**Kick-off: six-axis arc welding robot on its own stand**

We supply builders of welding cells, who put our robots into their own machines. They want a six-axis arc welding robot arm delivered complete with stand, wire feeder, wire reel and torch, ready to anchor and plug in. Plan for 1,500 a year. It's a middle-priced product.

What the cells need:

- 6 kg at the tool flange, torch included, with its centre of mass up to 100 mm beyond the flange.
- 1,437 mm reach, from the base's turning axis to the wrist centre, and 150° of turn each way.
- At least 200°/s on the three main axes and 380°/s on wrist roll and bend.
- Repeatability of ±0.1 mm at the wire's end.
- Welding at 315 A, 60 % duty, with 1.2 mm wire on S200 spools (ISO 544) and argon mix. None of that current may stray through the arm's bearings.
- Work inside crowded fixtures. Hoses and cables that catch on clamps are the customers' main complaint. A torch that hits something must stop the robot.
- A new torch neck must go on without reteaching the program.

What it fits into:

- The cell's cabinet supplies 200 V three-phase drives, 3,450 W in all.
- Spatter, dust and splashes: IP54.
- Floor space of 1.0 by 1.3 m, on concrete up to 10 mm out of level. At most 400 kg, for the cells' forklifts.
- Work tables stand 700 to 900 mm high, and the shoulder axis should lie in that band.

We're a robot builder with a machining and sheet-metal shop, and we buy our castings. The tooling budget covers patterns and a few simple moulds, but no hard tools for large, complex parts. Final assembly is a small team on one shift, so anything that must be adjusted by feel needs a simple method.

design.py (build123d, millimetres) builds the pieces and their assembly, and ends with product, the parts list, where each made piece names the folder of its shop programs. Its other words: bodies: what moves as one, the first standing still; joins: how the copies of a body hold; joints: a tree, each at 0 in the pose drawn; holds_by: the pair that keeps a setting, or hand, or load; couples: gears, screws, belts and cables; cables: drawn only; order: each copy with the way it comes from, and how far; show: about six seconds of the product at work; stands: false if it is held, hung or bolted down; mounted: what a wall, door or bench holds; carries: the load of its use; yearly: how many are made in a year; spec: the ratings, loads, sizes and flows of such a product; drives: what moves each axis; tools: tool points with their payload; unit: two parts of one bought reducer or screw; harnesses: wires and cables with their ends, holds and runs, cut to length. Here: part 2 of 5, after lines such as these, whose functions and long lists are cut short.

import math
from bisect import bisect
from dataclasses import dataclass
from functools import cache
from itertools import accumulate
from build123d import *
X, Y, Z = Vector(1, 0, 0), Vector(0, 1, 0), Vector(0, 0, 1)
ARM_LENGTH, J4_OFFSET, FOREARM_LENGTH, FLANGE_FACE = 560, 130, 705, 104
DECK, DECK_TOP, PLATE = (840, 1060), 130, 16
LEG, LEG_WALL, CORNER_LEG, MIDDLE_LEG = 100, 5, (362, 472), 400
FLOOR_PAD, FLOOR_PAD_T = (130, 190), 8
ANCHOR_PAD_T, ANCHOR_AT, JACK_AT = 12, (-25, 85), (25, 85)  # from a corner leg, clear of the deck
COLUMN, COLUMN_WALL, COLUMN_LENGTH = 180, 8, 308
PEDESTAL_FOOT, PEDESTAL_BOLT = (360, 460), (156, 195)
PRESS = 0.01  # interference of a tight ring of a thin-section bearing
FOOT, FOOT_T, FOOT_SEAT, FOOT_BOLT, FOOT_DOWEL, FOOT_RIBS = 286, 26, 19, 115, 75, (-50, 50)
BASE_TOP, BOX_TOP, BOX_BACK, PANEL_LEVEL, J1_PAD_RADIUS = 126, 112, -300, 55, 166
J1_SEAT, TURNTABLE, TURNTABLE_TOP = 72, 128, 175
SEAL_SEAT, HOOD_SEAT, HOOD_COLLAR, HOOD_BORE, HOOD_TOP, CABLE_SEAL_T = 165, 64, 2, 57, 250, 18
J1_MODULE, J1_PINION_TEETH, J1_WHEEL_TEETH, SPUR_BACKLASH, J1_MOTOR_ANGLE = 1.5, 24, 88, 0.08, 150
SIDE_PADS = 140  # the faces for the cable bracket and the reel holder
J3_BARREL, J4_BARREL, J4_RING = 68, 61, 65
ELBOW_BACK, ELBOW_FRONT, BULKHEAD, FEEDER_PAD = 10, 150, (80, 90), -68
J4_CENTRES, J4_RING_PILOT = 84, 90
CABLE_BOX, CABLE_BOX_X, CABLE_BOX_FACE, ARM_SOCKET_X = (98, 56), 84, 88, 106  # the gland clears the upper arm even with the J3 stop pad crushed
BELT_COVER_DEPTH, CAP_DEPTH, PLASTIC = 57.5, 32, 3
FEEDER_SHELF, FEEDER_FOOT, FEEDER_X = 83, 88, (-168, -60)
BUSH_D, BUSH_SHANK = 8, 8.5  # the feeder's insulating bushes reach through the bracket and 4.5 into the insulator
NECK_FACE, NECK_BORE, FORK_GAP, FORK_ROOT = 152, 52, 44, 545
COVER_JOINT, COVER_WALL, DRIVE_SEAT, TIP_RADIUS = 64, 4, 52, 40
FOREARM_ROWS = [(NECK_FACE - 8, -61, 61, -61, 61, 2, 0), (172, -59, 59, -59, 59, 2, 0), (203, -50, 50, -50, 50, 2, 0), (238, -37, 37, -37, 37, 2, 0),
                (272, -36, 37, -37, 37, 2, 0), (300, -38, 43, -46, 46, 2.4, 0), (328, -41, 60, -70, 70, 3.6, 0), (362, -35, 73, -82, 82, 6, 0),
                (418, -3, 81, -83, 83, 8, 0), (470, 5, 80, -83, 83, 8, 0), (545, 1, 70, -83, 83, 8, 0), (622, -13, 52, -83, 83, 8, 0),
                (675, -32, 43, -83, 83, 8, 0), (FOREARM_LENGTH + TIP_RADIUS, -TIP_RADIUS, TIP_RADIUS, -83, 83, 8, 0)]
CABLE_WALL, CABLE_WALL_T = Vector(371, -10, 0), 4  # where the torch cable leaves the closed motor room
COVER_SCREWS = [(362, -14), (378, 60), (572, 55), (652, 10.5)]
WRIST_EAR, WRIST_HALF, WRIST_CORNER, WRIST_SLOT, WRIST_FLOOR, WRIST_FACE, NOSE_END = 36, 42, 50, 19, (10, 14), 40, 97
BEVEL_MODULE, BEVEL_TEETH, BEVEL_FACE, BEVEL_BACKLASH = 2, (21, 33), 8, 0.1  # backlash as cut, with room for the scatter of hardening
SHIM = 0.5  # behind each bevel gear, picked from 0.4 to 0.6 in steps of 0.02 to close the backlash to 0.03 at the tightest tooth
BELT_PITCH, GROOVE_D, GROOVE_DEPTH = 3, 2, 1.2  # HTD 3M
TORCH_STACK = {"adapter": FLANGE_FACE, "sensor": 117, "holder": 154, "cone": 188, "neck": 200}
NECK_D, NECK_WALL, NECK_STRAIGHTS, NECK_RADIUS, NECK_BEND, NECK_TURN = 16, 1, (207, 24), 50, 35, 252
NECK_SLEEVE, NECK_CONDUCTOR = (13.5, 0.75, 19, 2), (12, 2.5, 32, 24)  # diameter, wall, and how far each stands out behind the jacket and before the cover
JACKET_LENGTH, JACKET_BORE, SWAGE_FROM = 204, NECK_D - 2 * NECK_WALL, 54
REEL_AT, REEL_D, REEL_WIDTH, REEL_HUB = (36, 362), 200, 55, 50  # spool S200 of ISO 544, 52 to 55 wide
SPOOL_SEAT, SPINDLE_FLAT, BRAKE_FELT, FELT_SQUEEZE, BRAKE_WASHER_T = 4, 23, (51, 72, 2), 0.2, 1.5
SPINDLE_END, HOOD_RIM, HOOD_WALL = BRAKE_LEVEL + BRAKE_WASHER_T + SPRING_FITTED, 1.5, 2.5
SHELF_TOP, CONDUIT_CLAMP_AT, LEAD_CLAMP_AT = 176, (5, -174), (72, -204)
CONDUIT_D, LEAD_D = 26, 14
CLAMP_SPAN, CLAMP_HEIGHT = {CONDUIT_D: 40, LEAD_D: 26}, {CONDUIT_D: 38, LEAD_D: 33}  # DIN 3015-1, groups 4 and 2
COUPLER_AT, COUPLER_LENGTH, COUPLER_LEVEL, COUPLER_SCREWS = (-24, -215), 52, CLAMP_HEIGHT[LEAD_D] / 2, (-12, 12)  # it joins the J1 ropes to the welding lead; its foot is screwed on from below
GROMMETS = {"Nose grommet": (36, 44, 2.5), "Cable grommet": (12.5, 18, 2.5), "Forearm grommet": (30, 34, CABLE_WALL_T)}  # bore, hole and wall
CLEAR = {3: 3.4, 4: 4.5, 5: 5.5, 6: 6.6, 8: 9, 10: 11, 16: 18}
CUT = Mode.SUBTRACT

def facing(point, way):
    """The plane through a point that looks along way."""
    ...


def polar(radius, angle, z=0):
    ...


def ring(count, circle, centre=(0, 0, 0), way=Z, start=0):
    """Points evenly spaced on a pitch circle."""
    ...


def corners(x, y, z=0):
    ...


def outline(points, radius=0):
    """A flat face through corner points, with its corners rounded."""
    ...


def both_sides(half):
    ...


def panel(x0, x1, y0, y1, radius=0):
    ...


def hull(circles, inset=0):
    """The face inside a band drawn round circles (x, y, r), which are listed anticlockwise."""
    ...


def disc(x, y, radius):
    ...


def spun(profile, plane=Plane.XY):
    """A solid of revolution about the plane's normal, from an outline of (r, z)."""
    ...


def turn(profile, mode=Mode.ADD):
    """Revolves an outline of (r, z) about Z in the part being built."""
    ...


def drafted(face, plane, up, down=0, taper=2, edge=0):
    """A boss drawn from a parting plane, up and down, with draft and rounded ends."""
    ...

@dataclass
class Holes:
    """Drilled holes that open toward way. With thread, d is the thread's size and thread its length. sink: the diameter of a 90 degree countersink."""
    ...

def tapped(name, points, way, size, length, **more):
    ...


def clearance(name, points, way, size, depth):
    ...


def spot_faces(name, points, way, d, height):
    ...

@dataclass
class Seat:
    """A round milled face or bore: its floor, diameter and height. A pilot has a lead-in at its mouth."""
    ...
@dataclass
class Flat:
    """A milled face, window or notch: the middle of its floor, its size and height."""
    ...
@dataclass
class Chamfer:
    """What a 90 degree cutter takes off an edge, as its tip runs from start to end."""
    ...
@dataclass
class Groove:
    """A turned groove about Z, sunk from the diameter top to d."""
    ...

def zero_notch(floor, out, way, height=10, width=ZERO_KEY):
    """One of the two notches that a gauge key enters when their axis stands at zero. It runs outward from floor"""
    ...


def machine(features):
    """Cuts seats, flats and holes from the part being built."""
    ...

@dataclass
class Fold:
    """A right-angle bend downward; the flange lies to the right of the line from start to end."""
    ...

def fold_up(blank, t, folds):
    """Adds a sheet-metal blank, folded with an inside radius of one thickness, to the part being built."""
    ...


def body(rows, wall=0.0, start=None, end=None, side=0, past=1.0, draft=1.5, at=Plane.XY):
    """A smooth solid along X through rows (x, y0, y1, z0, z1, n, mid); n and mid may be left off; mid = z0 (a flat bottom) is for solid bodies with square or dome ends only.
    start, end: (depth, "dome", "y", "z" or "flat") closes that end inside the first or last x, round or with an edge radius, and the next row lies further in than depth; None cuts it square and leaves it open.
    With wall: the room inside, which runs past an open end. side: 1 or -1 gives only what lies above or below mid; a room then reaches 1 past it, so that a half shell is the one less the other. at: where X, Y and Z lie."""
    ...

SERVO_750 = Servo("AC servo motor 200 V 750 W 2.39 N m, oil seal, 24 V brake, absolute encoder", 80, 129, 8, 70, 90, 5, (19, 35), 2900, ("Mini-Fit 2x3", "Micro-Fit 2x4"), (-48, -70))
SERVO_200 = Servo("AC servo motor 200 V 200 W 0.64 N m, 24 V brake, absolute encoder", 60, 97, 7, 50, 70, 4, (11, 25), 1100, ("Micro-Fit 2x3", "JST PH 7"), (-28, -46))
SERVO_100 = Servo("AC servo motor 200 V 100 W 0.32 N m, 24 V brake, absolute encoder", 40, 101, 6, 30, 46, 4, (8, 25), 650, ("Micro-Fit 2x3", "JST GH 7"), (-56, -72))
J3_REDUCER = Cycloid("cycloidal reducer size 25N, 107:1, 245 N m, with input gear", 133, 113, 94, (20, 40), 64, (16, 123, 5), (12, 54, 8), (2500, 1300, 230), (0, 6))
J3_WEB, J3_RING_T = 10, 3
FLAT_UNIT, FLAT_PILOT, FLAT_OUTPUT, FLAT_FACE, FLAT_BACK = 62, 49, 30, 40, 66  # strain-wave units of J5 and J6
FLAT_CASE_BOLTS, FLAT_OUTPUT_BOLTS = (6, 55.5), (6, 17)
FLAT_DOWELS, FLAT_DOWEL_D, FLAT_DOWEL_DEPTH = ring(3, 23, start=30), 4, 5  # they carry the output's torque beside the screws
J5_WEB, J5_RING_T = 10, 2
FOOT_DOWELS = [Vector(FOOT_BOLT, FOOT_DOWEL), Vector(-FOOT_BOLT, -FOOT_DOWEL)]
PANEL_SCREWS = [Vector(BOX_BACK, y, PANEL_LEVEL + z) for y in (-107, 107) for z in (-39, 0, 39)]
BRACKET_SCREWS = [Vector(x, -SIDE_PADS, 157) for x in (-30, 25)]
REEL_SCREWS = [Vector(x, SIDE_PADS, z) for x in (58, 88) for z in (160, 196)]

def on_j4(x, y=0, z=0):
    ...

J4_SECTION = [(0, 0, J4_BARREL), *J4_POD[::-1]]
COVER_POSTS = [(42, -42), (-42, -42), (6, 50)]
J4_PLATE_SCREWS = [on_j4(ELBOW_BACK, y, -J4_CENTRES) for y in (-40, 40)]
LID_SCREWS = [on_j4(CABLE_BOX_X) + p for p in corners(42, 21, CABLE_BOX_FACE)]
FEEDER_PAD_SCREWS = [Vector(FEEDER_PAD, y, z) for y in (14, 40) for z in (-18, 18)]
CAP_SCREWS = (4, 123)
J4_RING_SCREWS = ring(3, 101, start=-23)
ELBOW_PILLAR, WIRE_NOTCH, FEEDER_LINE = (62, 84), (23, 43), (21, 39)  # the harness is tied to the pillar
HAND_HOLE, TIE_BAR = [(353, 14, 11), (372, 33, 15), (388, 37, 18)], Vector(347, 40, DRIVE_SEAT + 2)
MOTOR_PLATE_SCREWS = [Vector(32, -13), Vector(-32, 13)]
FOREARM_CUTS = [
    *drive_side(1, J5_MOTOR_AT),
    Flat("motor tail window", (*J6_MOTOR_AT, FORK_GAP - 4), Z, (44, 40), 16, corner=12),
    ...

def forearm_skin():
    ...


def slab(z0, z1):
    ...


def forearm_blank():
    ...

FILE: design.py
@cache
def forearm_core():
    """The neck's bore, the closed motor room, the open recess in which the torch cable comes out, and the gap of the fork."""
    r, wall, hole = NECK_BORE / 2, CABLE_WALL.X, GROMMETS["Forearm grommet"][1] / 2
    with BuildPart() as core:
        add(spun([(0, 112), (r, 113), (r, 172), (44, 178, 3), (41, 198), (29, 234), (29, 300), (r, 330), (0, 330)], facing((0, 0, 0), X)))
        inner = wall - CABLE_WALL_T - 1
        room = [(322, -28), (inner, -25), (inner, 16), (420, 16), (445, 13), (537, 13), (537, 64), (470, 74), (418, 75), (366, 66), (322, 40)]
        recess = [(wall + 1, -60), (452, -60), (452, -3), (418, 10), (wall + 1, 10)]
        add([drafted(outline(shape, 4), Plane.XY, FORK_GAP - 2, FORK_GAP - 2, taper=1.2) for shape in (room, recess)])
        add(spun([(0, -12), (hole + 2.5, -12), (hole + 2.5, -CABLE_WALL_T), (hole, -CABLE_WALL_T), (hole, 0), (hole + 2.5, 0), (hole + 2.5, 8), (0, 8)], facing(CABLE_WALL, X)))
        add(drafted(panel(FORK_ROOT, FOREARM_LENGTH + 65, -62, 92, 10), Plane.XY, FORK_GAP, FORK_GAP, taper=1.5, edge=5))
        add([drafted(hull(pair), Plane.XY, 80, 80, taper=1.2) for pair in zip(HAND_HOLE, HAND_HOLE[1:])])  # hand holes to the plugs
    return core.part


def make_forearm():
    with BuildPart() as forearm:
        add(forearm_blank())
        add(forearm_core(), mode=CUT)
        machine(FOREARM_CUTS)
    return forearm.part


COVER_SEAT, COVER_STOCK = 77, 1.5


def cover_cuts(side):
    points = [(*p, side * COVER_SEAT) for p in COVER_SCREWS]
    return [Flat("joint face", (530, 20, side * COVER_JOINT), -Z * side, (470, 160), 8),
            spot_faces("screw seats", points, Z * side, 8, 8),
            clearance("screw holes", points, Z * side, 4, COVER_SEAT - COVER_JOINT)]


@cache
def cover_outside():
    return forearm_skin() & slab(COVER_JOINT - COVER_STOCK, 100)


@cache
def cover_room():
    with BuildPart() as room:
        add(body([(330, -38, 58, -68, 68, 3.6, 0), *FOREARM_ROWS[7:]], COVER_WALL, start=(8, "flat"), end=(TIP_RADIUS, "z")))
        add([drafted(disc(*p, 6.5 if p == COVER_SCREWS[-1] else 7.5), Plane.XY.offset(86), 0, 42, taper=3) for p in COVER_SCREWS], mode=CUT)
        add(slab(COVER_JOINT - 16, 100), mode=Mode.INTERSECT)
    return room.part


def make_right_cover():
    with BuildPart() as cover:
        add(cover_outside())
        add(cover_room(), mode=CUT)
        machine(cover_cuts(1))
    return cover.part


def make_left_cover():
    with BuildPart() as cover:
        mirror(cover_outside(), Plane.XY)
        mirror(cover_room(), Plane.XY, mode=CUT)
        machine(cover_cuts(-1))
    return cover.part


# ================================================================ cut and bent plates
PEDESTAL_BOLTS = corners(*PEDESTAL_BOLT, PLATE)
DECK_CUTS = [tapped("pedestal bolts", PEDESTAL_BOLTS, Z, 16, PLATE, through=True)]
ANCHOR_PAD_CUTS = [tapped("levelling screw", [(*JACK_AT, ANCHOR_PAD_T)], Z, 12, ANCHOR_PAD_T, through=True)]
HEAD_SIDE, HEAD_OPENING, HEAD_STOCK = FOOT - 6, 140, 2  # the stock is faced off once the pedestal is welded
HEAD_CUTS = [Flat("robot's seat", (0, 0, PLATE), Z, (FOOT + 10, FOOT + 10), HEAD_STOCK + 1),
             tapped("robot bolts", corners(FOOT_BOLT, FOOT_BOLT, PLATE), Z, 16, PLATE, through=True),
             Holes("dowel holes", [p + Z * PLATE for p in FOOT_DOWELS], Z, 12, PLATE, through=True, ream=True)]
# Places on the connector plate, seen from behind the robot
PANEL_T, POWER_AT, ENCODER_AT, WELD_AT, GAS_AT, FEED_AT, BATTERY_AT = 3, (74, 0), (-76, 22), (-48, -22), (-81, -22), (-16, -26), (22, -29)
BOARD, BOARD_AT, BOARD_HOLES, BOARD_T, STANDOFF = (96, 42), (-2, 19), (43.5, 16.5), 1.6, 10
EARTH_AT, EARTH_BLOCK, EARTH_PITCH = (40, -9), 10, 5
CELL_D, CELL_LENGTH, CELL_SEAT, HOLDER_THREAD = 14.5, 50.5, -33, (20, 1, 13, -36)  # size AA; it stands out of its holder when the cap is off
PANEL_CUTS = [tapped("socket screws", [p + Vector(POWER_AT) for p in corners(16, 41, PANEL_T)] + [p + Vector(ENCODER_AT) for p in corners(12, 12, PANEL_T)], Z, 3, PANEL_T, through=True),
              Holes("standoff holes", [p + Vector(BOARD_AT) for p in corners(*BOARD_HOLES, PANEL_T)], Z, 4.2, PANEL_T, through=True)]
BRACKET_T, LID_T, J4_PLATE_T, WRIST_PLATE_T, HOLDER_T, FEEDER_BRACKET_T = 4, 3, 4, 3, 6, 4
CLAMP_BOLTS = [(x, y + k * CLAMP_SPAN[d] / 2) for (x, y), d in ((CONDUIT_CLAMP_AT, CONDUIT_D), (LEAD_CLAMP_AT, LEAD_D)) for k in (-1, 1)]
COUPLER_BOLTS = [(COUPLER_AT[0] + x, COUPLER_AT[1]) for x in COUPLER_SCREWS]
BRACKET_CUTS = [clearance("clamp bolts", [(*p, BRACKET_T) for p in CLAMP_BOLTS], Z, 6, BRACKET_T), clearance("coupler screws", [(*p, BRACKET_T) for p in COUPLER_BOLTS], Z, 5, BRACKET_T)]
FEEDER_SCREWS = [(x, y) for x in (-150, -95) for y in (-20, 20)]
J4_PLATE_CUTS = [Holes("motor screws", ring(4, SERVO_200.circle, (0, 0, J4_PLATE_T), Z, 45), Z, CLEAR[4], J4_PLATE_T, through=True, sink=9)]  # flush under the belt


def fold_line(outer_face, t):
    """Where a bend's middle lies in the flat, for a flange whose outer face stands at outer_face."""
    return outer_face - 2 * t + Fold((), (), t).allowance / 2


BRACKET_FOLDS = [Fold((40, fold_line(-SIDE_PADS, BRACKET_T)), (-44, fold_line(-SIDE_PADS, BRACKET_T)), BRACKET_T)]
FRONT_FOLD, CHEEK_FOLD = fold_line(FEEDER_PAD, FEEDER_BRACKET_T), -fold_line(48, FEEDER_BRACKET_T)
FEEDER_FOLDS = [Fold((FRONT_FOLD, -31), (FRONT_FOLD, 31), FEEDER_BRACKET_T), Fold((-132, CHEEK_FOLD), (-78, CHEEK_FOLD), FEEDER_BRACKET_T)]


def pierce(points, d):
    """Round holes in the sketch being built."""
    with Locations(*(tuple(p)[:2] for p in points)):
        Circle(d / 2, mode=CUT)


def deck_blank():
    return panel(-DECK[0] / 2, DECK[0] / 2, -DECK[1] / 2, DECK[1] / 2, 8)


def floor_pad_blank():
    return panel(-FLOOR_PAD[0] / 2, FLOOR_PAD[0] / 2, -FLOOR_PAD[1] / 2, FLOOR_PAD[1] / 2, 6)


def anchor_pad_blank():
    with BuildSketch() as blank:
        add(panel(-LEG / 2 - 7, LEG / 2 + 7, -LEG / 2 - 7, ANCHOR_AT[1] + 20, 6))
        pierce([ANCHOR_AT], 14)  # for an M12 floor anchor
        pierce([(0, 0)], 14)  # vents the leg
    return blank.face()


def pedestal_foot_blank():
    with BuildSketch() as blank:
        RectangleRounded(*PEDESTAL_FOOT, 8)
        pierce(PEDESTAL_BOLTS, CLEAR[16])
    return blank.face()


def pedestal_head_blank():
    with BuildSketch() as blank:
        RectangleRounded(HEAD_SIDE, HEAD_SIDE, 20)
        Circle(HEAD_OPENING / 2, mode=CUT)
    return blank.face()


def connector_plate_blank():
    with BuildSketch() as blank:
        RectangleRounded(230, 106, 6)
        with Locations(POWER_AT):
            RectangleRounded(35, 65, 3, mode=CUT)  # heavy-duty housing, size 10B
        for at, d in ((ENCODER_AT, 23), (WELD_AT, 24.4), (GAS_AT, 14.4), (FEED_AT, 16.4), (BATTERY_AT, HOLDER_THREAD[0] + 0.4), (EARTH_AT, CLEAR[5])):
            pierce([at], d)
        pierce([(p.Y, p.Z - PANEL_LEVEL) for p in PANEL_SCREWS], CLEAR[5])
    return blank.face()


def cable_bracket_blank():
    line = BRACKET_FOLDS[0].start[1]
    with BuildSketch() as blank:
        add(outline([(-44, line + 26), (40, line + 26), (40, line - 10), (92, line - 22), (92, -230), (-72, -230), (-100, -190), (-100, line - 10), (-44, line - 10)], 3))
        pierce([(p.X, line + BRACKET_FOLDS[0].allowance / 2 + SHELF_TOP - 2 * BRACKET_T - p.Z) for p in BRACKET_SCREWS], 7)
    return blank.face()


def feeder_bracket_blank():
    front, cheek = FRONT_FOLD, CHEEK_FOLD
    drop = front + FEEDER_FOLDS[0].allowance / 2 + FEEDER_SHELF - 2 * FEEDER_BRACKET_T
    with BuildSketch() as blank:
        add(outline([(drop - 3, 31), (-166, 31), (-166, -35), (-132, -35), (-132, cheek - 8), (-196, cheek - 32), (-184, cheek - 58), (-150, cheek - 50),
                     (-78, cheek - 26), (-78, -31), (drop - 3, -31)], 2.5))
        pierce([(drop - p.Y, p.Z) for p in FEEDER_PAD_SCREWS], 7)
        pierce(FEEDER_SCREWS, BUSH_D + 0.5)
        pierce([(-182, cheek - 38), (-160, cheek - 40)], 9)
    return blank.face()


def feeder_insulator_blank():
    with BuildSketch() as blank:
        add(panel(FEEDER_X[0] + 2, -76, -31, 31, 4))
        pierce(FEEDER_SCREWS, BUSH_D + 0.2)
    return blank.face()


def cable_box_lid_blank():
    with BuildSketch() as blank:
        RectangleRounded(*CABLE_BOX, 8)
        pierce([p - on_j4(CABLE_BOX_X) for p in LID_SCREWS], CLEAR[4])
        pierce([(ARM_SOCKET_X - CABLE_BOX_X, 0)], 24.4)
    return blank.face()


# The guide looks along a tangent to the half-used coil, at the middle of its width
WIRE_GUIDE_AT, WIRE_GUIDE_TURN, WIRE_LEVEL = (-79, 469), 195, 31.5


def reel_holder_blank():
    with BuildSketch() as blank:
        add(hull([(56, 159, 13), (92, 159, 13), (90, 198, 14), (*REEL_AT, 30)]))
        add(hull([(*REEL_AT, 22), (*WIRE_GUIDE_AT, 14)]))
        pierce([(p.X, p.Z) for p in REEL_SCREWS] + [WIRE_GUIDE_AT], CLEAR[8])
        pierce([REEL_AT], CLEAR[10])
    return blank.face()


def j4_motor_plate_blank():
    with BuildSketch() as blank:
        add(outline(both_sides([(-32, 31), (-14, 47), (14, 47), (32, 31)]), 4))
        Circle(SERVO_200.pilot / 2 + 0.15, mode=CUT)
        with Locations(*((0, p.Y - J4_OFFSET) for p in J4_PLATE_SCREWS)):
            SlotCenterToCenter(4, CLEAR[4], mode=CUT)  # belt tension
    return blank.face()


def wrist_motor_plate_blank():
    with BuildSketch() as blank:
        add(outline([(-39, 21.5), (22, 21.5), (22, 3), (39, -4), (39, -21.5), (-22, -21.5), (-22, -3), (-39, 4)], 4))
        Circle(SERVO_100.pilot / 2 + 0.15, mode=CUT)
        pierce(ring(4, SERVO_100.circle, start=45), CLEAR[4])
        with Locations(*MOTOR_PLATE_SCREWS):
            SlotCenterToCenter(3, CLEAR[4], mode=CUT)  # belt tension
    return blank.face()


def bolt_ring_blank(bore, outside, points, size):
    with BuildSketch() as blank:
        Circle(outside / 2)
        Circle(bore / 2, mode=CUT)
        pierce(points, CLEAR[size])
    return blank.face()


def j3_screw_ring_blank():
    """It spreads the preload of the class 12.9 carrier screws over the cast web."""
    return bolt_ring_blank(36, SERVO_750.pilot - 1, J3_REDUCER.carrier_points(), 8)


def j5_screw_ring_blank():
    """It keeps the heads of the output's screws from sinking into the aluminium."""
    return bolt_ring_blank(8, 24.4, ring(*FLAT_OUTPUT_BOLTS), 4)


def brake_washer_blank():
    """Its flat keeps it from turning on the reel's spindle."""
    with BuildSketch() as blank:
        Circle(BRAKE_FELT[1] / 2)
        add(disc(0, 0, REEL_HUB / 2 + 0.25) & panel(-30, 30, -30, SPINDLE_FLAT + 0.25), mode=CUT)
    return blank.face()


def nose_shim_blank():
    return bolt_ring_blank(69.2, 2 * WRIST_HALF - 1, ring(*NOSE_BOLTS), 3)


def pinion_shim_blank():
    return bolt_ring_blank(6, FLAT_OUTPUT - 0.4, ring(*FLAT_OUTPUT_BOLTS) + FLAT_DOWELS, 4)


def plate(blank, t, cuts=(), folds=()):
    with BuildPart() as piece:
        if folds:
            fold_up(blank, t, folds)
        else:
            extrude(blank, t, dir=Z)
        machine(cuts)
    return piece.part


def make_deck():
    return plate(deck_blank(), PLATE, DECK_CUTS)


def make_floor_pad():
    return plate(floor_pad_blank(), FLOOR_PAD_T)


def make_anchor_pad():
    return plate(anchor_pad_blank(), ANCHOR_PAD_T, ANCHOR_PAD_CUTS)


def make_pedestal_foot():
    return plate(pedestal_foot_blank(), PLATE)


def make_pedestal_head():
    return plate(pedestal_head_blank(), PLATE + HEAD_STOCK, HEAD_CUTS)


def make_connector_plate():
    return plate(connector_plate_blank(), PANEL_T, PANEL_CUTS)


def make_cable_bracket():
    return plate(cable_bracket_blank(), BRACKET_T, BRACKET_CUTS, BRACKET_FOLDS)


def make_feeder_bracket():
    return plate(feeder_bracket_blank(), FEEDER_BRACKET_T, folds=FEEDER_FOLDS)


def make_feeder_insulator():
    return plate(feeder_insulator_blank(), FEEDER_FOOT - FEEDER_SHELF)


def make_cable_box_lid():
    return plate(cable_box_lid_blank(), LID_T)


def make_reel_holder():
    return plate(reel_holder_blank(), HOLDER_T)


def make_j4_motor_plate():
    return plate(j4_motor_plate_blank(), J4_PLATE_T, J4_PLATE_CUTS)


def make_wrist_motor_plate():
    return plate(wrist_motor_plate_blank(), WRIST_PLATE_T)


def make_j3_screw_ring():
    return plate(j3_screw_ring_blank(), J3_RING_T)


def make_j5_screw_ring():
    return plate(j5_screw_ring_blank(), J5_RING_T)


def make_brake_washer():
    return plate(brake_washer_blank(), BRAKE_WASHER_T)


def make_nose_shim():
    return plate(nose_shim_blank(), SHIM)


def make_pinion_shim():
    return plate(pinion_shim_blank(), SHIM)


def box_tube(side, wall, length, cuts=()):
    with BuildPart() as tube:
        with BuildSketch():
            RectangleRounded(side, side, 2 * wall)
            RectangleRounded(side - 2 * wall, side - 2 * wall, wall, mode=CUT)
        extrude(amount=length)
        machine(cuts)
    return tube.part


LEG_VENT = [Holes("vent", [(0, LEG / 2, 50)], Y, 6, LEG_WALL, through=True)]


def make_corner_leg():
    return box_tube(LEG, LEG_WALL, DECK_TOP - PLATE - ANCHOR_PAD_T)


def make_middle_leg():
    return box_tube(LEG, LEG_WALL, DECK_TOP - PLATE - FLOOR_PAD_T, LEG_VENT)


def make_column():
    return box_tube(COLUMN, COLUMN_WALL, COLUMN_LENGTH)


def make_battery_board():
    with BuildPart() as board:
        with BuildSketch():
            Rectangle(*BOARD)
            pierce(corners(*BOARD_HOLES), 3.2)
        extrude(amount=BOARD_T)
    return board.part


# ================================================================ moulded covers
@dataclass
class Cup:
    """A moulded cover: its rim on z = 0, its end wall at depth."""
    rim: object
    depth: float
    edge: float
    holes: list
    wall: float = PLASTIC
    brim: float = 0
    window: object = None

    def outside(self):
        cup = drafted(self.rim(0), Plane.XY, self.depth, taper=1.5, edge=self.edge)
        return cup.fuse(drafted(disc(0, 0, self.brim), Plane.XY, self.wall)) if self.brim else cup

    def inside(self):
        return drafted(self.rim(self.wall), Plane.XY, self.depth - self.wall, taper=1.5, edge=self.edge - self.wall)

    def pins(self):
        level = 0 if self.brim else self.depth - self.wall
        return [Solid.make_cylinder(d / 2, self.wall, Plane((*tuple(at)[:2], level))) for at, d in self.holes] + ([self.window & self.outside()] if self.window else [])


COVER_GROMMETS = {"Nose grommet": (0, 0), "Cable grommet": FEEDER_LINE}
BELT_COVER = Cup(lambda inset: hull(J4_SECTION, inset), BELT_COVER_DEPTH, 6,
                 [*(((-y, z), GROMMETS[name][1]) for name, (y, z) in COVER_GROMMETS.items()), *(((-y, z), CLEAR[4]) for y, z in COVER_POSTS)], wall=2.5)
MOTOR_CAP = Cup(lambda inset: disc(0, 0, 56 - inset), CAP_DEPTH, 16, [(p, CLEAR[4]) for p in ring(*CAP_SCREWS, start=-20)], brim=J3_BARREL - 1.5)
# The wire runs straight from coil to guide through this window, from a full spool to an empty one
HOOD_WINDOW = Solid.extrude(Plane.YZ.offset(90) * outline([(-30, -1), (30, -1), (25, 56), (-25, 56)]), X * 30).rotate(Axis.Z, 242)
REEL_HOOD = Cup(lambda inset: disc(0, 0, REEL_D / 2 + 8 - inset), SPINDLE_END + HOOD_WALL - HOOD_RIM, 5, [((0, 0), CLEAR[8])], wall=HOOD_WALL, window=HOOD_WINDOW)


def moulding(cup):
    with BuildPart() as cover:
        add(cup.outside())
        add(cup.inside(), mode=CUT)
        add(cup.pins(), mode=CUT)
    return cover.part


def make_belt_cover():
    return moulding(BELT_COVER)


def make_motor_cap():
    return moulding(MOTOR_CAP)


def make_reel_hood():
    return moulding(REEL_HOOD)


# ================================================================ turned pieces, as outlines of (r, z)
SLEEVE = [(25, 0, 1.5), (33.97, 0, 0.5), (33.97, 1.8), (32, 1.8), (32, 3), (27.5, 3), (27.5, 112, 1), (25, 112, 1)]
CABLE_HOOD = [(HOOD_BORE / 2, SEAL_SEAT, 0.5), (33.9, SEAL_SEAT, 0.3), (33.9, SEAL_SEAT + HOOD_COLLAR, 0.3), (HOOD_SEAT / 2 + 0.02, SEAL_SEAT + HOOD_COLLAR), (HOOD_SEAT / 2 + 0.02, TURNTABLE_TOP + 2),
              (31.5, TURNTABLE_TOP + 4), (31.5, HOOD_TOP, 0.5), (HOOD_BORE / 2, HOOD_TOP, 1)]  # pressed in from below, with sealant
GUIDE_TUBE = [(25, 0, 0.8), (29.04, 0, 0.5), (29.04, 12, 0.5), (27, 12), (27, 176, 0.5), (25, 176, 0.8)]
GUIDE_MOUTH = [(23.5, 168, 0.8), (25.04, 168, 0.3), (25.04, 176), (41, 176, 0.5), (41, 178, 0.5), (32, 180), (23.5, 180, 3)]  # it keeps the cables off the J4 pulley
BEARING_6812, RING_FACE = (60, 78, 10), ELBOW_BACK - 3
RING_SEAT, RING_PILOT = (BEARING_6812[1] - PRESS) / 2, J4_RING_PILOT / 2 - 0.02
J4_BEARING_RING = [(41.2, -6), (42.7, -6, 0.4), (42.7, RING_FACE), (55, RING_FACE, 0.3), (55, ELBOW_BACK, 0.3), (RING_PILOT, ELBOW_BACK), (RING_PILOT, ELBOW_BACK + BEARING_6812[2], 0.5),
                   (RING_SEAT, ELBOW_BACK + BEARING_6812[2], 0.5), (RING_SEAT, ELBOW_BACK), (37, ELBOW_BACK), (37, RING_FACE), (41.2, RING_FACE)]
J4_BEARING_RING_CUTS = [Flat("belt way, which leaves a guard beside the wires", (0, -20, RING_FACE), -Z, (130, 80), 14),
                        Flat("room for the motor", (0, -56, ELBOW_BACK + 1), -Z, (90, 21), 5, corner=9),
                        Seat("wire notch", (24.2, 45.6, RING_FACE - 1), Z, 17, 15), Seat("post notch", (*COVER_POSTS[2], ELBOW_BACK + 0.5), -Z, 12, 4),
                        clearance("screw holes", [p + Z * RING_FACE for p in J4_RING_SCREWS], -Z, 4, 3)]
SPINDLE = [(0, 0), (29, 0, 0.5), (29, SPOOL_SEAT, 0.5), (REEL_HUB / 2, SPOOL_SEAT), (REEL_HUB / 2, SPINDLE_END, 1), (0, SPINDLE_END)]
SPINDLE_CUTS = [tapped("holder screw", [(0, 0, 0)], -Z, 10, 20), tapped("hood screw", [(0, 0, SPINDLE_END)], Z, 8, 16),
                Flat("flat for the brake washer", (0, SPINDLE_FLAT + 8, SPINDLE_END - 12), Z, (44, 16), 13, corner=7)]
BEARING_71810, BEARING_6807, J6_BEARINGS = (50, 65, 7), (35, 47, 7), (WRIST_FACE, 83)
# J6 runs in two angular contact bearings, back to back, with all four rings tight. The spacer is ground this much shorter than the gap
# between the fitted inner rings, which preloads them with about 600 N. Nose and spacer are steel, so that warmth changes neither
J6_PRELOAD = 0.02
NOSE_SEAT, FLANGE_SEAT, FLANGE_PILOT = (BEARING_71810[1] - PRESS) / 2, (BEARING_71810[0] + PRESS) / 2, BEARING_71810[0] / 2 - 0.01
SPACER_ENDS = J6_BEARINGS[0] + BEARING_71810[2], J6_BEARINGS[1] - J6_PRELOAD
FLANGE_SHOULDER = SPACER_ENDS[1] + BEARING_71810[2]
NOSE = [(NOSE_SEAT, 37, 0.5), (34.48, 37, 0.5), (34.48, WRIST_FACE + SHIM), (WRIST_HALF, WRIST_FACE + SHIM, 0.5), (WRIST_HALF, 86), (34, NOSE_END), (NOSE_SEAT, NOSE_END, 0.5),
        (NOSE_SEAT, J6_BEARINGS[1]), (30, J6_BEARINGS[1]), (30, SPACER_ENDS[0]), (NOSE_SEAT, SPACER_ENDS[0])]
BEARING_SPACER = [(25.1, SPACER_ENDS[0], 0.3), (27, SPACER_ENDS[0], 0.3), (27, SPACER_ENDS[1], 0.3), (25.1, SPACER_ENDS[1], 0.3)]
NOSE_BOLTS, NOSE_BOLT_SEAT = (6, 75.5), 49
NOSE_WAIST = [Groove("waist", 2 * WRIST_HALF, 74, NOSE_BOLT_SEAT + 1, 19)]  # the screws' flange below it keeps the ring's diameter
NOSE_CUTS = [spot_faces("screw seats", ring(*NOSE_BOLTS, (0, 0, NOSE_BOLT_SEAT)), Z, 6, NOSE_END - NOSE_BOLT_SEAT),
             clearance("screw holes", ring(*NOSE_BOLTS, (0, 0, WRIST_FACE + SHIM)), -Z, 3, NOSE_BOLT_SEAT - WRIST_FACE), zero_notch((0, 35, NOSE_END - 7), Y, Z)]
FLANGE_BORE, FLANGE_END, GEAR_BOLTS, TOOL_BOLTS = 36, 34, (6, 43), (6, 46)
FLANGE = [(FLANGE_BORE / 2, FLANGE_END, 0.5), (FLANGE_PILOT, FLANGE_END, 0.5), (FLANGE_PILOT, J6_BEARINGS[0]), (FLANGE_SEAT, J6_BEARINGS[0] + 0.5),
          (FLANGE_SEAT, FLANGE_SHOULDER), (27, FLANGE_SHOULDER), (27, 98), (31, 98, 0.5), (31, FLANGE_FACE, 0.5), (FLANGE_BORE / 2, FLANGE_FACE, 0.5)]

TOOL_DOWEL, GEAR_DOWEL = polar(TOOL_BOLTS[1] / 2, 90, FLANGE_FACE), polar(GEAR_BOLTS[1] / 2, 30, FLANGE_END)
FLANGE_CUTS = [tapped("tool screws", ring(*TOOL_BOLTS, (0, 0, FLANGE_FACE)), Z, 4, 9), Holes("dowel hole", [TOOL_DOWEL], Z, 4, 6, ream=True),
               zero_notch((0, 28, FLANGE_FACE - 6.5), Y, Z),
               tapped("gear screws", ring(*GEAR_BOLTS, (0, 0, FLANGE_END)), -Z, 3, 8), Holes("gear dowel", [GEAR_DOWEL], -Z, 3, 7, ream=True)]
SENSOR_BOLTS, HOLDER_BOLTS = (3, 46), (3, 40)
# The adapter is the torch's insulating flange, which no screw bridges: the heads of the flange's screws lie 3 under the sensor,
# and the sensor's screws end in steel bushes, 5 above the flange
ADAPTER_BORE, ADAPTER_SEAT, THREAD_BUSH = 32, FLANGE_FACE + 5, (6, 0.75, 0, -8)
ADAPTER = [(ADAPTER_BORE / 2, FLANGE_FACE - 3, 0.8), (17.98, FLANGE_FACE - 3, 0.5), (17.98, FLANGE_FACE), (30.5, FLANGE_FACE, 0.5), (30.5, TORCH_STACK["sensor"], 0.5), (ADAPTER_BORE / 2, TORCH_STACK["sensor"], 0.5)]
ADAPTER_CUTS = [spot_faces("screw seats", ring(*TOOL_BOLTS, (0, 0, ADAPTER_SEAT)), Z, 9.5, 8), clearance("flange screws", ring(*TOOL_BOLTS, (0, 0, ADAPTER_SEAT)), Z, 4, 5),
                tapped("thread bushes", ring(*SENSOR_BOLTS, (0, 0, TORCH_STACK["sensor"]), Z, 30), Z, THREAD_BUSH[0], 13, through=True, fine=THREAD_BUSH[1]), Holes("dowel hole", [TOOL_DOWEL], -Z, 4.1, 6)]
HOLDER = [(13, TORCH_STACK["holder"], 0.5), (26, TORCH_STACK["holder"], 0.5), (26, TORCH_STACK["cone"], 1), (13, TORCH_STACK["cone"], 0.5)]
HOLDER_SEAT, CONE_BOLTS, CONE_SEAT, CONE_PILOT = TORCH_STACK["holder"] + 12, (3, 35), TORCH_STACK["cone"] + 8, TORCH_STACK["cone"] - 4
CONE_DOWEL = polar(CONE_BOLTS[1] / 2, 0, TORCH_STACK["cone"])  # pilot, shoulder and dowel give a new neck the old tool point
HOLDER_CUTS = [spot_faces("screw seats", ring(*HOLDER_BOLTS, (0, 0, HOLDER_SEAT), Z, 90), Z, 8, 22), clearance("screw holes", ring(*HOLDER_BOLTS, (0, 0, HOLDER_SEAT), Z, 90), Z, 4, 12),
               tapped("cone screws", ring(*CONE_BOLTS, (0, 0, TORCH_STACK["cone"]), Z, 30), Z, 4, 10), Holes("dowel hole", [CONE_DOWEL], Z, 3, 7, ream=True)]
CONE = [(JACKET_BORE / 2, CONE_PILOT, 0.5), (12.98, CONE_PILOT, 0.5), (12.98, TORCH_STACK["cone"]), (21, TORCH_STACK["cone"], 0.5), (21, 204), (12, 246),
        (NECK_D / 2 + 0.05, 246, 0.5), (NECK_D / 2 + 0.05, TORCH_STACK["neck"]), (JACKET_BORE / 2, TORCH_STACK["neck"])]
CONE_CUTS = [spot_faces("screw seats", ring(*CONE_BOLTS, (0, 0, CONE_SEAT), Z, 30), Z, 8, 46), clearance("screw holes", ring(*CONE_BOLTS, (0, 0, TORCH_STACK["cone"]), Z, 30), -Z, 4, 8),
             Holes("dowel hole", [CONE_DOWEL], -Z, 3, 7, ream=True)]


def spanner_flats(across, floor, way, height):
    return [Flat("spanner flat", (0, side * (across / 2 + 8), floor), way, (34, 16), height, corner=7) for side in (1, -1)]


def pin_seal(start):
    """The groove for an O-ring 11.5 x 1.5, which the pin's socket squeezes by a fifth."""
    return Groove("O-ring groove", PIN_D, PIN_D - 2.4, start, 2)


# The live pieces: the torch cable ends in two brass pins, drawn from their collars' faces. Its ropes are crimped under a copper ring, its hose
# under a ferrule on the grooved nipple, and the liner runs through
PIN_D, PIN_PLAY, PIN_BORE, PIN_TAIL, NIPPLE_D, NIPPLE_ROOT, CRIMP_END = 14, 0.05, 5, -31, 7.2, -21, -6
PIN_R = (PIN_D - PIN_PLAY) / 2
CABLE_END = [(PIN_BORE / 2, PIN_TAIL), (2.9, PIN_TAIL), (NIPPLE_D / 2, PIN_TAIL + 2), (NIPPLE_D / 2, NIPPLE_ROOT), (5, NIPPLE_ROOT, 0.3), (5, -9), (6.5, -9, 0.3)]
HOSE_GROOVES = [Groove("hose groove", NIPPLE_D, 6.6, PIN_TAIL + z, 1.5) for z in (3, 6)]
HOSE_FERRULE = [(4.25, PIN_TAIL + 1), (4.75, PIN_TAIL + 1), (4.75, NIPPLE_ROOT), (NIPPLE_D / 2, NIPPLE_ROOT), (NIPPLE_D / 2, NIPPLE_ROOT - 1.5), (4.25, NIPPLE_ROOT - 1.5)]  # as crimped: the hose's wall loses a quarter
# The feeder's pin is clamped on a flat. Gas enters it from the side, between two O-rings; behind them the liner's nipple seals its bore
FEEDER_COLLAR, FEEDER_LAND, FEEDER_PIN_END, PIN_FLAT, PIN_CLAMP, GAS_PORT, LINER_HEAD = 19, (16, 13), 28, 7, 8, 20, 3
LAND_R = (FEEDER_LAND[0] - PIN_PLAY) / 2
FEEDER_PIN = [*CABLE_END, (6.5, CRIMP_END), (FEEDER_COLLAR / 2, CRIMP_END, 0.5), (FEEDER_COLLAR / 2, 0, 0.3), (LAND_R, 0), (LAND_R, FEEDER_LAND[1], 0.5), (PIN_R, FEEDER_LAND[1]),
              (PIN_R, FEEDER_PIN_END, 0.6), (3.65, FEEDER_PIN_END, 0.2), (3.65, FEEDER_PIN_END - 2), (PIN_BORE / 2, FEEDER_PIN_END - 2)]
FEEDER_SEALS = [pin_seal(GAS_PORT - 5), pin_seal(GAS_PORT + 3)]
FEEDER_PIN_GROOVES = [*HOSE_GROOVES, *FEEDER_SEALS, Groove("gas groove", PIN_D, 11, GAS_PORT - 1.75, 3.5)]
FEEDER_PIN_CUTS = [Flat("set screw flat", (0, PIN_FLAT, PIN_CLAMP), Y, (24, 7), 2, corner=3.2), Holes("gas holes", [(0, 5.5, GAS_PORT)], Y, 2.5, 11, through=True)]
# The torch's pin is a swivel, so that the wrist turns round the cable and doesn't twist it. It runs in the torch body, silver on silver, where a
# louvred band passes the current and an O-ring keeps the gas in. A union nut holds its collar with 0.2 of end play and takes the cable's pull
BODY_BACK, BODY_FRONT, BODY_D, JOURNAL, SWIVEL_COLLAR, END_PLAY, NUT_SEAT = 143, CONE_PILOT - 3, 21, 21, (16.5, 2.5), 0.2, 10.5
TORCH_PIN = [*CABLE_END, (6.5, -SWIVEL_COLLAR[1]), (SWIVEL_COLLAR[0] / 2, -SWIVEL_COLLAR[1], 0.2), (SWIVEL_COLLAR[0] / 2, 0, 0.2), (PIN_R, 0), (PIN_R, JOURNAL, 0.6), (PIN_BORE / 2, JOURNAL)]
SWIVEL_SEAL, BAND_GROOVE = pin_seal(2), Groove("contact band groove", PIN_D, PIN_D - 1.2, 6, 12)
TORCH_PIN_GROOVES = [*HOSE_GROOVES, SWIVEL_SEAL, BAND_GROOVE]
CONDUCTOR_ROOT = (12, 1, -NECK_CONDUCTOR[2], BODY_FRONT - TORCH_STACK["neck"])  # thread: size, pitch, from, to. The body screws on with gas sealant
NUT_THREAD, BODY_FLOOR, NUT_LIP = (18, 1, BODY_BACK + 2, BODY_BACK + NUT_SEAT - 2), BODY_BACK + JOURNAL + 1, BODY_BACK - SWIVEL_COLLAR[1] - END_PLAY
TORCH_BODY = [(5.5, BODY_FLOOR), (PIN_D / 2, BODY_FLOOR), (PIN_D / 2, BODY_BACK, 0.5), (8.3, BODY_BACK), (8.3, NUT_THREAD[2] - 0.7), (NUT_THREAD[0] / 2, NUT_THREAD[2]),
              (NUT_THREAD[0] / 2, BODY_BACK + NUT_SEAT), (BODY_D / 2, BODY_BACK + NUT_SEAT, 0.2), (BODY_D / 2, BODY_FRONT, 0.5), (5.5, BODY_FRONT)]
BODY_RELIEF = [Groove("thread relief", BODY_D, 16.6, NUT_THREAD[3], 2)]
BODY_THREAD = [tapped("conductor", [(0, 0, BODY_FRONT)], Z, 12, BODY_FRONT - BODY_FLOOR, through=True, fine=1)]
BODY_FLATS = spanner_flats(19, BODY_FRONT - 9, Z, 10)
UNION_NUT = [(6.6, NUT_LIP - 2), (11, NUT_LIP - 2, 0.5), (11, BODY_BACK + NUT_SEAT, 0.5), (8.5, BODY_BACK + NUT_SEAT), (8.5, NUT_LIP), (6.6, NUT_LIP)]
UNION_NUT_THREAD = [Holes("body", [(0, 0, BODY_BACK + NUT_SEAT)], Z, NUT_THREAD[0], 13, thread=10.5, flat=True, fine=NUT_THREAD[1])]
UNION_NUT_FLATS = spanner_flats(20, NUT_LIP + 2.5, -Z, 6)
NECK_WASHER = [(NECK_SLEEVE[0] / 2 + 0.1, BODY_FRONT), (12, BODY_FRONT, 0.3), (12, CONE_PILOT, 0.3), (NECK_SLEEVE[0] / 2 + 0.1, CONE_PILOT)]
# The pieces at the neck's end are drawn from the end of its cover; all unscrew for a change of tip
CONDUCTOR_THREAD, BUSH_THREAD, DIFFUSER_SEAT, TIP_SEAT, NOZZLE_MOUTH = (12, 1, NECK_CONDUCTOR[3], 3), (20, 1, 15, 3), 31, 42, 70
TIP_HOLDER = [(2.5, 28), (5.5, 28), (5.5, BUSH_THREAD[2]), (7.5, BUSH_THREAD[2], 0.3), (7.5, 29.5, 0.5), (5.8, 29.5), (5.8, DIFFUSER_SEAT), (5, DIFFUSER_SEAT), (5, TIP_SEAT, 0.5), (2.5, TIP_SEAT)]
TIP_THREADS = [tapped("contact tip", [(0, 0, TIP_SEAT)], Z, 6, 9, through=True), Holes("conductor", [(0, 0, BUSH_THREAD[2])], -Z, 12, 13, thread=10.5, flat=True, fine=1)]
GAS_HOLES = [Holes("gas holes", [polar(7.5, a, 26.8)], polar(1, a), 2, 2.5, through=True) for a in (0, 90, 180, 270)]
NOZZLE = [(9.5, 3.5), (10.1, 3.5), (10.1, 1), (12, 1, 0.3), (12, 48), (9, NOZZLE_MOUTH), (7.5, NOZZLE_MOUTH), (7.5, 66), (8.5, 48), (8.5, DIFFUSER_SEAT + 7.1), (9.5, DIFFUSER_SEAT + 7.1)]
NOZZLE_CUTS = [tapped("bush thread", [(0, 0, 3.5)], -Z, 20, 13, fine=1, above=2.5)]


def turned(profile, cuts=()):
    with BuildPart() as piece:
        turn(profile)
        machine(cuts)
    return piece.part


def make_cable_sleeve():
    return turned(SLEEVE)


def make_cable_hood():
    return turned(CABLE_HOOD)


def make_guide_tube():
    return turned(GUIDE_TUBE)


def make_guide_mouth():
    return turned(GUIDE_MOUTH)


def make_j4_bearing_ring():
    return turned(J4_BEARING_RING, J4_BEARING_RING_CUTS)


def make_bearing_spacer():
    return turned(BEARING_SPACER)


def make_reel_spindle():
    return turned(SPINDLE, SPINDLE_CUTS)


def make_wrist_nose():
    return turned(NOSE, NOSE_WAIST + NOSE_CUTS)


def make_tool_flange():
    return turned(FLANGE, FLANGE_CUTS)


def make_torch_adapter():
    return turned(ADAPTER, ADAPTER_CUTS)


def make_torch_holder():
    return turned(HOLDER, HOLDER_CUTS)


def make_torch_cone():
    return turned(CONE, CONE_CUTS)


def make_torch_body():
    return turned(TORCH_BODY, BODY_RELIEF + BODY_THREAD + BODY_FLATS)


def make_union_nut():
    return turned(UNION_NUT, UNION_NUT_THREAD + UNION_NUT_FLATS)


def make_torch_pin():
    return turned(TORCH_PIN, TORCH_PIN_GROOVES)


def make_feeder_pin():
    return turned(FEEDER_PIN, FEEDER_PIN_GROOVES + FEEDER_PIN_CUTS)


def make_neck_washer():
    return turned(NECK_WASHER)


def make_tip_holder():
    return turned(TIP_HOLDER, TIP_THREADS + GAS_HOLES)


def make_gas_nozzle():
    return turned(NOZZLE, NOZZLE_CUTS)


NECK_END = Pos(NECK_RADIUS, 0, NECK_STRAIGHTS[0]) * Rot(0, NECK_BEND, 0) * Pos(-NECK_RADIUS, 0, NECK_STRAIGHTS[1])


def neck_tube(d, wall, behind=0, before=0):
    """The neck's live conductor, or a sleeve that follows it."""
    end = (NECK_END * Pos(0, 0, before)).position
    with BuildPart() as tube:
        with BuildLine(Plane.XZ) as path:
            straight = Line((0, -behind), (0, NECK_STRAIGHTS[0]))
            bend = CenterArc((NECK_RADIUS, NECK_STRAIGHTS[0]), NECK_RADIUS, 180, -NECK_BEND)
            Line(max((bend @ 0, bend @ 1), key=lambda p: (p - straight @ 1).length), (end.X, end.Z))
        with BuildSketch(Plane.XY.offset(-behind)):
            Circle(d / 2)
            Circle(d / 2 - wall, mode=CUT)
        sweep(path=path.wire())
    return tube.part


def make_torch_neck():
    """The dead jacket as swaged: before the cone it grips the sleeve, with as much metal in its section as the tube had."""
    bore = NECK_SLEEVE[0] / 2
    outside = math.sqrt(bore ** 2 + NECK_WALL * (NECK_D - NECK_WALL))
    return turned([(JACKET_BORE / 2, 0), (NECK_D / 2, 0), (NECK_D / 2, SWAGE_FROM), (outside, SWAGE_FROM + 4), (outside, JACKET_LENGTH),
                   (bore, JACKET_LENGTH), (bore, SWAGE_FROM + 4), (JACKET_BORE / 2, SWAGE_FROM)])


def make_neck_conductor():
    return neck_tube(*NECK_CONDUCTOR)


# ================================================================ gears and pulleys
def half_gap(radius, module, teeth, backlash):
    """Half the angle of an involute tooth gap at a radius, in radians; 20 degrees pressure angle."""
    pitch, pressure = module * teeth / 2, math.radians(20)
    here = math.acos(min(pitch * math.cos(pressure) / radius, 1))
    return (math.pi * module / 2 + backlash) / (2 * pitch) + math.tan(here) - here - math.tan(pressure) + pressure


def gap_outline(flank, other):
    """The outline of a tooth gap from the points of its two flanks, root first."""
    return Wire([Edge.make_spline(flank), Edge.make_line(flank[-1], other[-1]), Edge.make_spline(other[::-1]), Edge.make_line(other[0], flank[0])])


def spur_teeth(module, teeth, z0, z1):
    """Cuts involute teeth in the part being built."""
    radii = [module * (teeth / 2 - 1.25 + 0.3 * k) for k in range(9)]
    flanks = [[polar(r, 180 / teeth + side * math.degrees(half_gap(r, module, teeth, SPUR_BACKLASH)), z0) for r in radii] for side in (1, -1)]
    gap = Solid.extrude(Face(gap_outline(*flanks)), Z * (z1 - z0))
    with PolarLocations(0, teeth):
        add(gap, mode=CUT)


PINION_TIP, PINION_FACE, PINION_LENGTH = J1_MODULE * (J1_PINION_TEETH / 2 + 1), 13, 28
J1_PINION = [(9.5, 0, 0.5), (PINION_TIP, 0, 0.5), (PINION_TIP, PINION_FACE, 0.5), (15.5, PINION_FACE), (15.5, PINION_LENGTH, 0.5), (9.5, PINION_LENGTH, 0.5)]
KEY, KEYWAY_TO = 6, 12.3  # DIN 6885 on a 19 mm shaft
J1_PINION_CUTS = [tapped("set screw", [(-15.5, 0, 21)], -X, 5, 7, through=True)]


def make_j1_pinion():
    with BuildPart() as pinion:
        turn(J1_PINION)
        spur_teeth(J1_MODULE, J1_PINION_TEETH, 0, PINION_FACE)
        extrude(panel(0, KEYWAY_TO, -KEY / 2, KEY / 2), PINION_LENGTH, mode=CUT)
        machine(J1_PINION_CUTS)
    return pinion.part


@dataclass
class Bevel:
    """A straight bevel gear about Z with the apex of its cones at the origin."""
    teeth: int
    mate: int

    @property
    def cone(self):
        return math.atan2(self.teeth, self.mate)

    @property
    def slant(self):
        return BEVEL_MODULE * math.hypot(self.teeth, self.mate) / 2

    @property
    def toe(self):
        return 1 - BEVEL_FACE / self.slant

    def at(self, height, share=1):
        """(r, z) of a point so many modules above the pitch cone, at a share of the cone distance."""
        s, c, h = math.sin(self.cone), math.cos(self.cone), height * BEVEL_MODULE
        return share * (self.slant * s + h * c), share * (self.slant * c - h * s)

    def flank(self, height, side, share=1):
        """A point on the flank of the gap that lies on +X: a spherical involute, 20 degrees pressure angle."""
        base = math.asin(math.sin(self.cone) * math.cos(math.radians(20)))
        involute = lambda cone: math.acos(math.cos(cone) / math.cos(base)) / math.sin(base) - math.acos(math.tan(base) / math.tan(cone))
        r, z = self.at(height)
        half = (math.pi + BEVEL_BACKLASH / BEVEL_MODULE) / (2 * self.teeth) + involute(max(math.atan2(r, z), base)) - involute(self.cone)
        return polar(r, side * math.degrees(half), z) * share

    def cut(self):
        heights = [-1.2 + 0.3 * k for k in range(9)]
        ends = [gap_outline(*([self.flank(h, side, share) for h in heights] for side in (1, -1))) for share in (self.toe - 0.06, 1.04)]
        with PolarLocations(0, self.teeth):
            add(Solid.make_loft(ends, ruled=True), mode=CUT)


J6_PINION, J6_GEAR = Bevel(*BEVEL_TEETH), Bevel(*BEVEL_TEETH[::-1])
PINION_WEB, PINION_SHOULDER, GEAR_WEB, GEAR_PILOT = 32, 35, 24, 25
PINION_BACK, GEAR_BACK = FLAT_FACE - SHIM, FLANGE_END - 0.3  # the gear stands off the flange's end, so that it clamps both inner rings and their spacer
PINION_SEAT = (BEARING_6807[0] + PRESS) / 2
BEVEL_PINION = [(0, J6_PINION.at(1, J6_PINION.toe)[1]), J6_PINION.at(1, J6_PINION.toe), J6_PINION.at(1), J6_PINION.at(-1.6), (J6_PINION.at(-1.6)[0], PINION_SHOULDER),
                (PINION_SEAT, PINION_SHOULDER), (PINION_SEAT, WRIST_HALF, 0.5), (0, WRIST_HALF)]
BEVEL_PINION_CUTS = [Seat("output pilot", (0, 0, PINION_BACK), Z, FLAT_OUTPUT, WRIST_HALF - PINION_BACK, lead=0.3), Seat("screw head room", (0, 0, PINION_WEB), -Z, 25, 7),
                     clearance("screw holes", ring(*FLAT_OUTPUT_BOLTS, (0, 0, PINION_BACK)), Z, 4, PINION_BACK - PINION_WEB),
                     Holes("dowel holes", [p + Z * PINION_BACK for p in FLAT_DOWELS], Z, FLAT_DOWEL_D, FLAT_DOWEL_DEPTH + 0.5, ream=True)]
BEVEL_GEAR = [(FLANGE_BORE / 2, GEAR_WEB, 0.3), (J6_GEAR.at(-1.5, J6_GEAR.toe)[0], GEAR_WEB), J6_GEAR.at(-1.5, J6_GEAR.toe), J6_GEAR.at(1, J6_GEAR.toe), J6_GEAR.at(1),
              J6_GEAR.at(-2.4), (27.5, 30), (27.5, WRIST_FACE, 0.3), (GEAR_PILOT, WRIST_FACE, 0.3), (GEAR_PILOT, GEAR_BACK), (FLANGE_BORE / 2, GEAR_BACK, 0.5)]
BEVEL_GEAR_CUTS = [clearance("screw holes", ring(*GEAR_BOLTS, (0, 0, GEAR_BACK)), Z, 3, GEAR_BACK - GEAR_WEB),
                   Holes("dowel hole", [(GEAR_DOWEL.X, GEAR_DOWEL.Y, GEAR_BACK)], Z, 3, 7, ream=True)]


# Its slippery nose lines the housing's cable way, and its collar squeezes the O-ring that seals the gear room.
SLEEVE_NOSE, SLEEVE_COLLAR = WRIST_FLOOR[0] - 3, WRIST_FLOOR[1] + 1.7
GEAR_SLEEVE = [(15, SLEEVE_NOSE + 4), (15.4, SLEEVE_NOSE + 1.6), (16.2, SLEEVE_NOSE + 0.4), (17, SLEEVE_NOSE), (17.7, SLEEVE_NOSE, 0.4), (17.7, WRIST_FLOOR[1] + 0.4), (19.5, WRIST_FLOOR[1] + 0.4),
               (19.5, SLEEVE_COLLAR), (23, SLEEVE_COLLAR, 0.3), (23, 19, 0.3), (18.5, 19), (18.5, GEAR_WEB), (18.04, GEAR_WEB), (18.04, FLANGE_END - 1, 0.3), (15, FLANGE_END - 1, 2)]


def make_gear_sleeve():
    return turned(GEAR_SLEEVE)


def make_bevel_pinion():
    with BuildPart() as pinion:
        turn(BEVEL_PINION)
        J6_PINION.cut()
        machine(BEVEL_PINION_CUTS)
    return pinion.part


def make_bevel_gear():
    with BuildPart() as gear:
        turn(BEVEL_GEAR)
        J6_GEAR.cut()
        machine(BEVEL_GEAR_CUTS)
    return gear.part


@dataclass
class Pulley:
    """An HTD 3M pulley: a flange on z = 0, the teeth above it and a hub below. One without set screws has a keyway, and a recess for an end screw."""
    teeth: int
    bore: float
    width: float
    hub: float = 0
    screws: tuple = (X,)
    flange, recess, key = 1.5, 3.5, 2

    @property
    def radius(self):
        return self.teeth * BELT_PITCH / (2 * math.pi) - 0.38

    @property
    def grooves(self):
        return self.radius - GROOVE_DEPTH + GROOVE_D / 2

    @property
    def profile(self):
        r, top = self.radius, self.flange + self.width
        hub = [(self.bore / 2, -self.hub, 0.3), (r - 1, -self.hub, 0.3), (r - 1, 0)] if self.hub else [(self.bore / 2, 0, 0.3)]
        hub = hub if self.screws else [(self.bore / 2, self.recess), (6.5, self.recess), (6.5, 0, 0.3)]
        return [*hub, (r + 2.5, 0, 0.3), (r + 2.5, self.flange, 0.5), (r, self.flange), (r, top), (self.bore / 2, top, 0.3)]

    @property
    def screw_level(self):
        return -self.hub / 2 if self.hub else 5

    @property
    def cuts(self):
        r = self.radius - bool(self.hub)
        return [tapped("set screw", [way * r + Z * self.screw_level], way, 4, r - self.bore / 2 + 1, through=True) for way in self.screws]


WRIST_PULLEY, WRIST_MOTOR_PULLEY = Pulley(24, 8, 8, screws=()), Pulley(24, 8, 8, 8, (X, Y))
J4_MOTOR_PULLEY, J4_PULLEY = Pulley(36, 11, 9.6, 8), Pulley(80, BEARING_6812[0], 9.6)


def toothed(pulley):
    with BuildPart() as wheel:
        turn(pulley.profile)
        with BuildSketch(Plane.XY.offset(pulley.flange)):
            with PolarLocations(pulley.grooves + 1, pulley.teeth):
                SlotCenterToCenter(2, GROOVE_D)
        extrude(amount=pulley.width, mode=CUT)
        if not pulley.screws:
            extrude(panel(0, (pulley.bore + pulley.key) / 2, -pulley.key / 2, pulley.key / 2), pulley.flange + pulley.width, mode=CUT)  # DIN 6885
        machine(pulley.cuts)
    return wheel.part


def make_wrist_pulley():
    return toothed(WRIST_PULLEY)


def make_wrist_motor_pulley():
    return toothed(WRIST_MOTOR_PULLEY)


def make_j4_motor_pulley():
    return toothed(J4_MOTOR_PULLEY)


def make_j4_pulley():
    return toothed(J4_PULLEY)


# ================================================================ wrist housing
WRIST_CUTS = [
    Seat("J6 gear room", (WRIST_FLOOR[1], 0, 0), X, 69, WRIST_FACE - WRIST_FLOOR[1], lead=0.5),
    Seat("cable way", (WRIST_FLOOR[0] - 1, 0, 0), X, FLANGE_BORE, 5, lead=0.5),
    *(Chamfer("edge under the cable", *(Vector(WRIST_FLOOR[0] + 5.5, side * 41, z) for z in (-12.5, 12.5)), -X, 12) for side in (1, -1)),
    Holes("zero hole", [(0, WRIST_EAR, WRIST_HALF - 7)], Y, 5, 5, flat=True, above=2),
    tapped("nose screws", ring(*NOSE_BOLTS, (WRIST_FACE, 0, 0), X), X, 3, 9),
    Seat("pinion room", (0, 0, -WRIST_SLOT - 4), -Z, BEARING_6807[1] + 0.02, WRIST_HALF - WRIST_SLOT - 4, lead=0.5),
    Seat("driver way", (0, 0, 1 - WRIST_SLOT), -Z, 25, 5, lead=0.5),
    Holes("J5 screw seat", [(0, 0, 1 - WRIST_SLOT)], -Z, 24.8, WRIST_SLOT - 1 + FLAT_FACE - J5_WEB, flat=True),
    Seat("J5 output pilot", (0, 0, FLAT_FACE), Z, FLAT_OUTPUT, WRIST_HALF - FLAT_FACE, lead=0.3),
    clearance("J5 screws", ring(*FLAT_OUTPUT_BOLTS, (0, 0, FLAT_FACE)), Z, 4, J5_WEB),
    Holes("J5 dowel holes", [p + Z * FLAT_FACE for p in FLAT_DOWELS], Z, FLAT_DOWEL_D, FLAT_DOWEL_DEPTH + 1.5, ream=True),
]


def wrist_side():
    with BuildSketch() as side:
        add(hull([(0, 0, WRIST_EAR), (30, 10 - WRIST_HALF, 10), (30, WRIST_HALF - 10, 10)]))
        add(panel(30, WRIST_FACE, -WRIST_HALF, WRIST_HALF))
    return side.face()


def make_wrist_housing():
    with BuildPart() as housing:
        extrude(wrist_side(), WRIST_HALF, both=True)
        extrude(Plane.YZ * disc(0, 0, WRIST_CORNER), 50, both=True, mode=Mode.INTERSECT)
        extrude(panel(-50, WRIST_FLOOR[0], -50, 50), WRIST_SLOT, both=True, mode=CUT)
        machine(WRIST_CUTS)
    return housing.part


# ================================================================ bought units
def band(d0, d1, z0, z1, edge=0):
    """The outline of a plain ring, or of a rod if d0 is 0."""
    outer = [(d1 / 2, z, edge) if edge else (d1 / 2, z) for z in (z0, z1)]
    return [(d0 / 2, z0), *outer, (d0 / 2, z1)]


def cut_square(side, corner):
    s, c = side / 2, side / 2 - corner
    return outline(both_sides([(-s, c), (-c, s), (c, s), (s, c)]))


def servo_holes(motor):
    points = ring(4, motor.circle, start=45)
    return [clearance("", points, Z, motor.screw, motor.flange) if motor.square > 60 else tapped("", points, Z, motor.screw, motor.flange, through=True)]


def servo_sockets(motor, low, high):
    for socket in motor.sockets:
        if low < socket.Z < high:
            with Locations(socket - X):
                Box(motor.socket[0] + 2, *motor.socket[1:])


def servo_stator(motor):
    with BuildPart() as stator:
        extrude(cut_square(motor.square, motor.square * 0.07), -motor.flange)
        extrude(cut_square(motor.square, motor.square * 0.3), motor.stator_end)
        turn([(0, 0), (motor.pilot / 2 - 0.02, 0), (motor.pilot / 2 - 0.02, 3, 0.5), (0, 3)])
        servo_sockets(motor, motor.stator_end, 0)
        turn(band(0, motor.shaft[0] + 1.1, motor.stator_end, 3), CUT)
        turn(band(0, motor.square / 2 + 1, motor.stator_end + 7.9, -11.9), CUT)
        machine(servo_holes(motor))
    return stator.part


def servo_brake(motor):
    with BuildPart() as brake:
        extrude(Plane.XY.offset(motor.stator_end) * cut_square(motor.square, motor.square * 0.3), motor.brake_end - motor.stator_end)
        servo_sockets(motor, motor.brake_end, motor.stator_end)
        turn(band(0, motor.shaft[0] + 1.1, motor.brake_end, motor.stator_end), CUT)
        turn(band(0, 0.7 * motor.square + 1, motor.stator_end - 7.2, motor.stator_end - 3.8), CUT)
    return brake.part
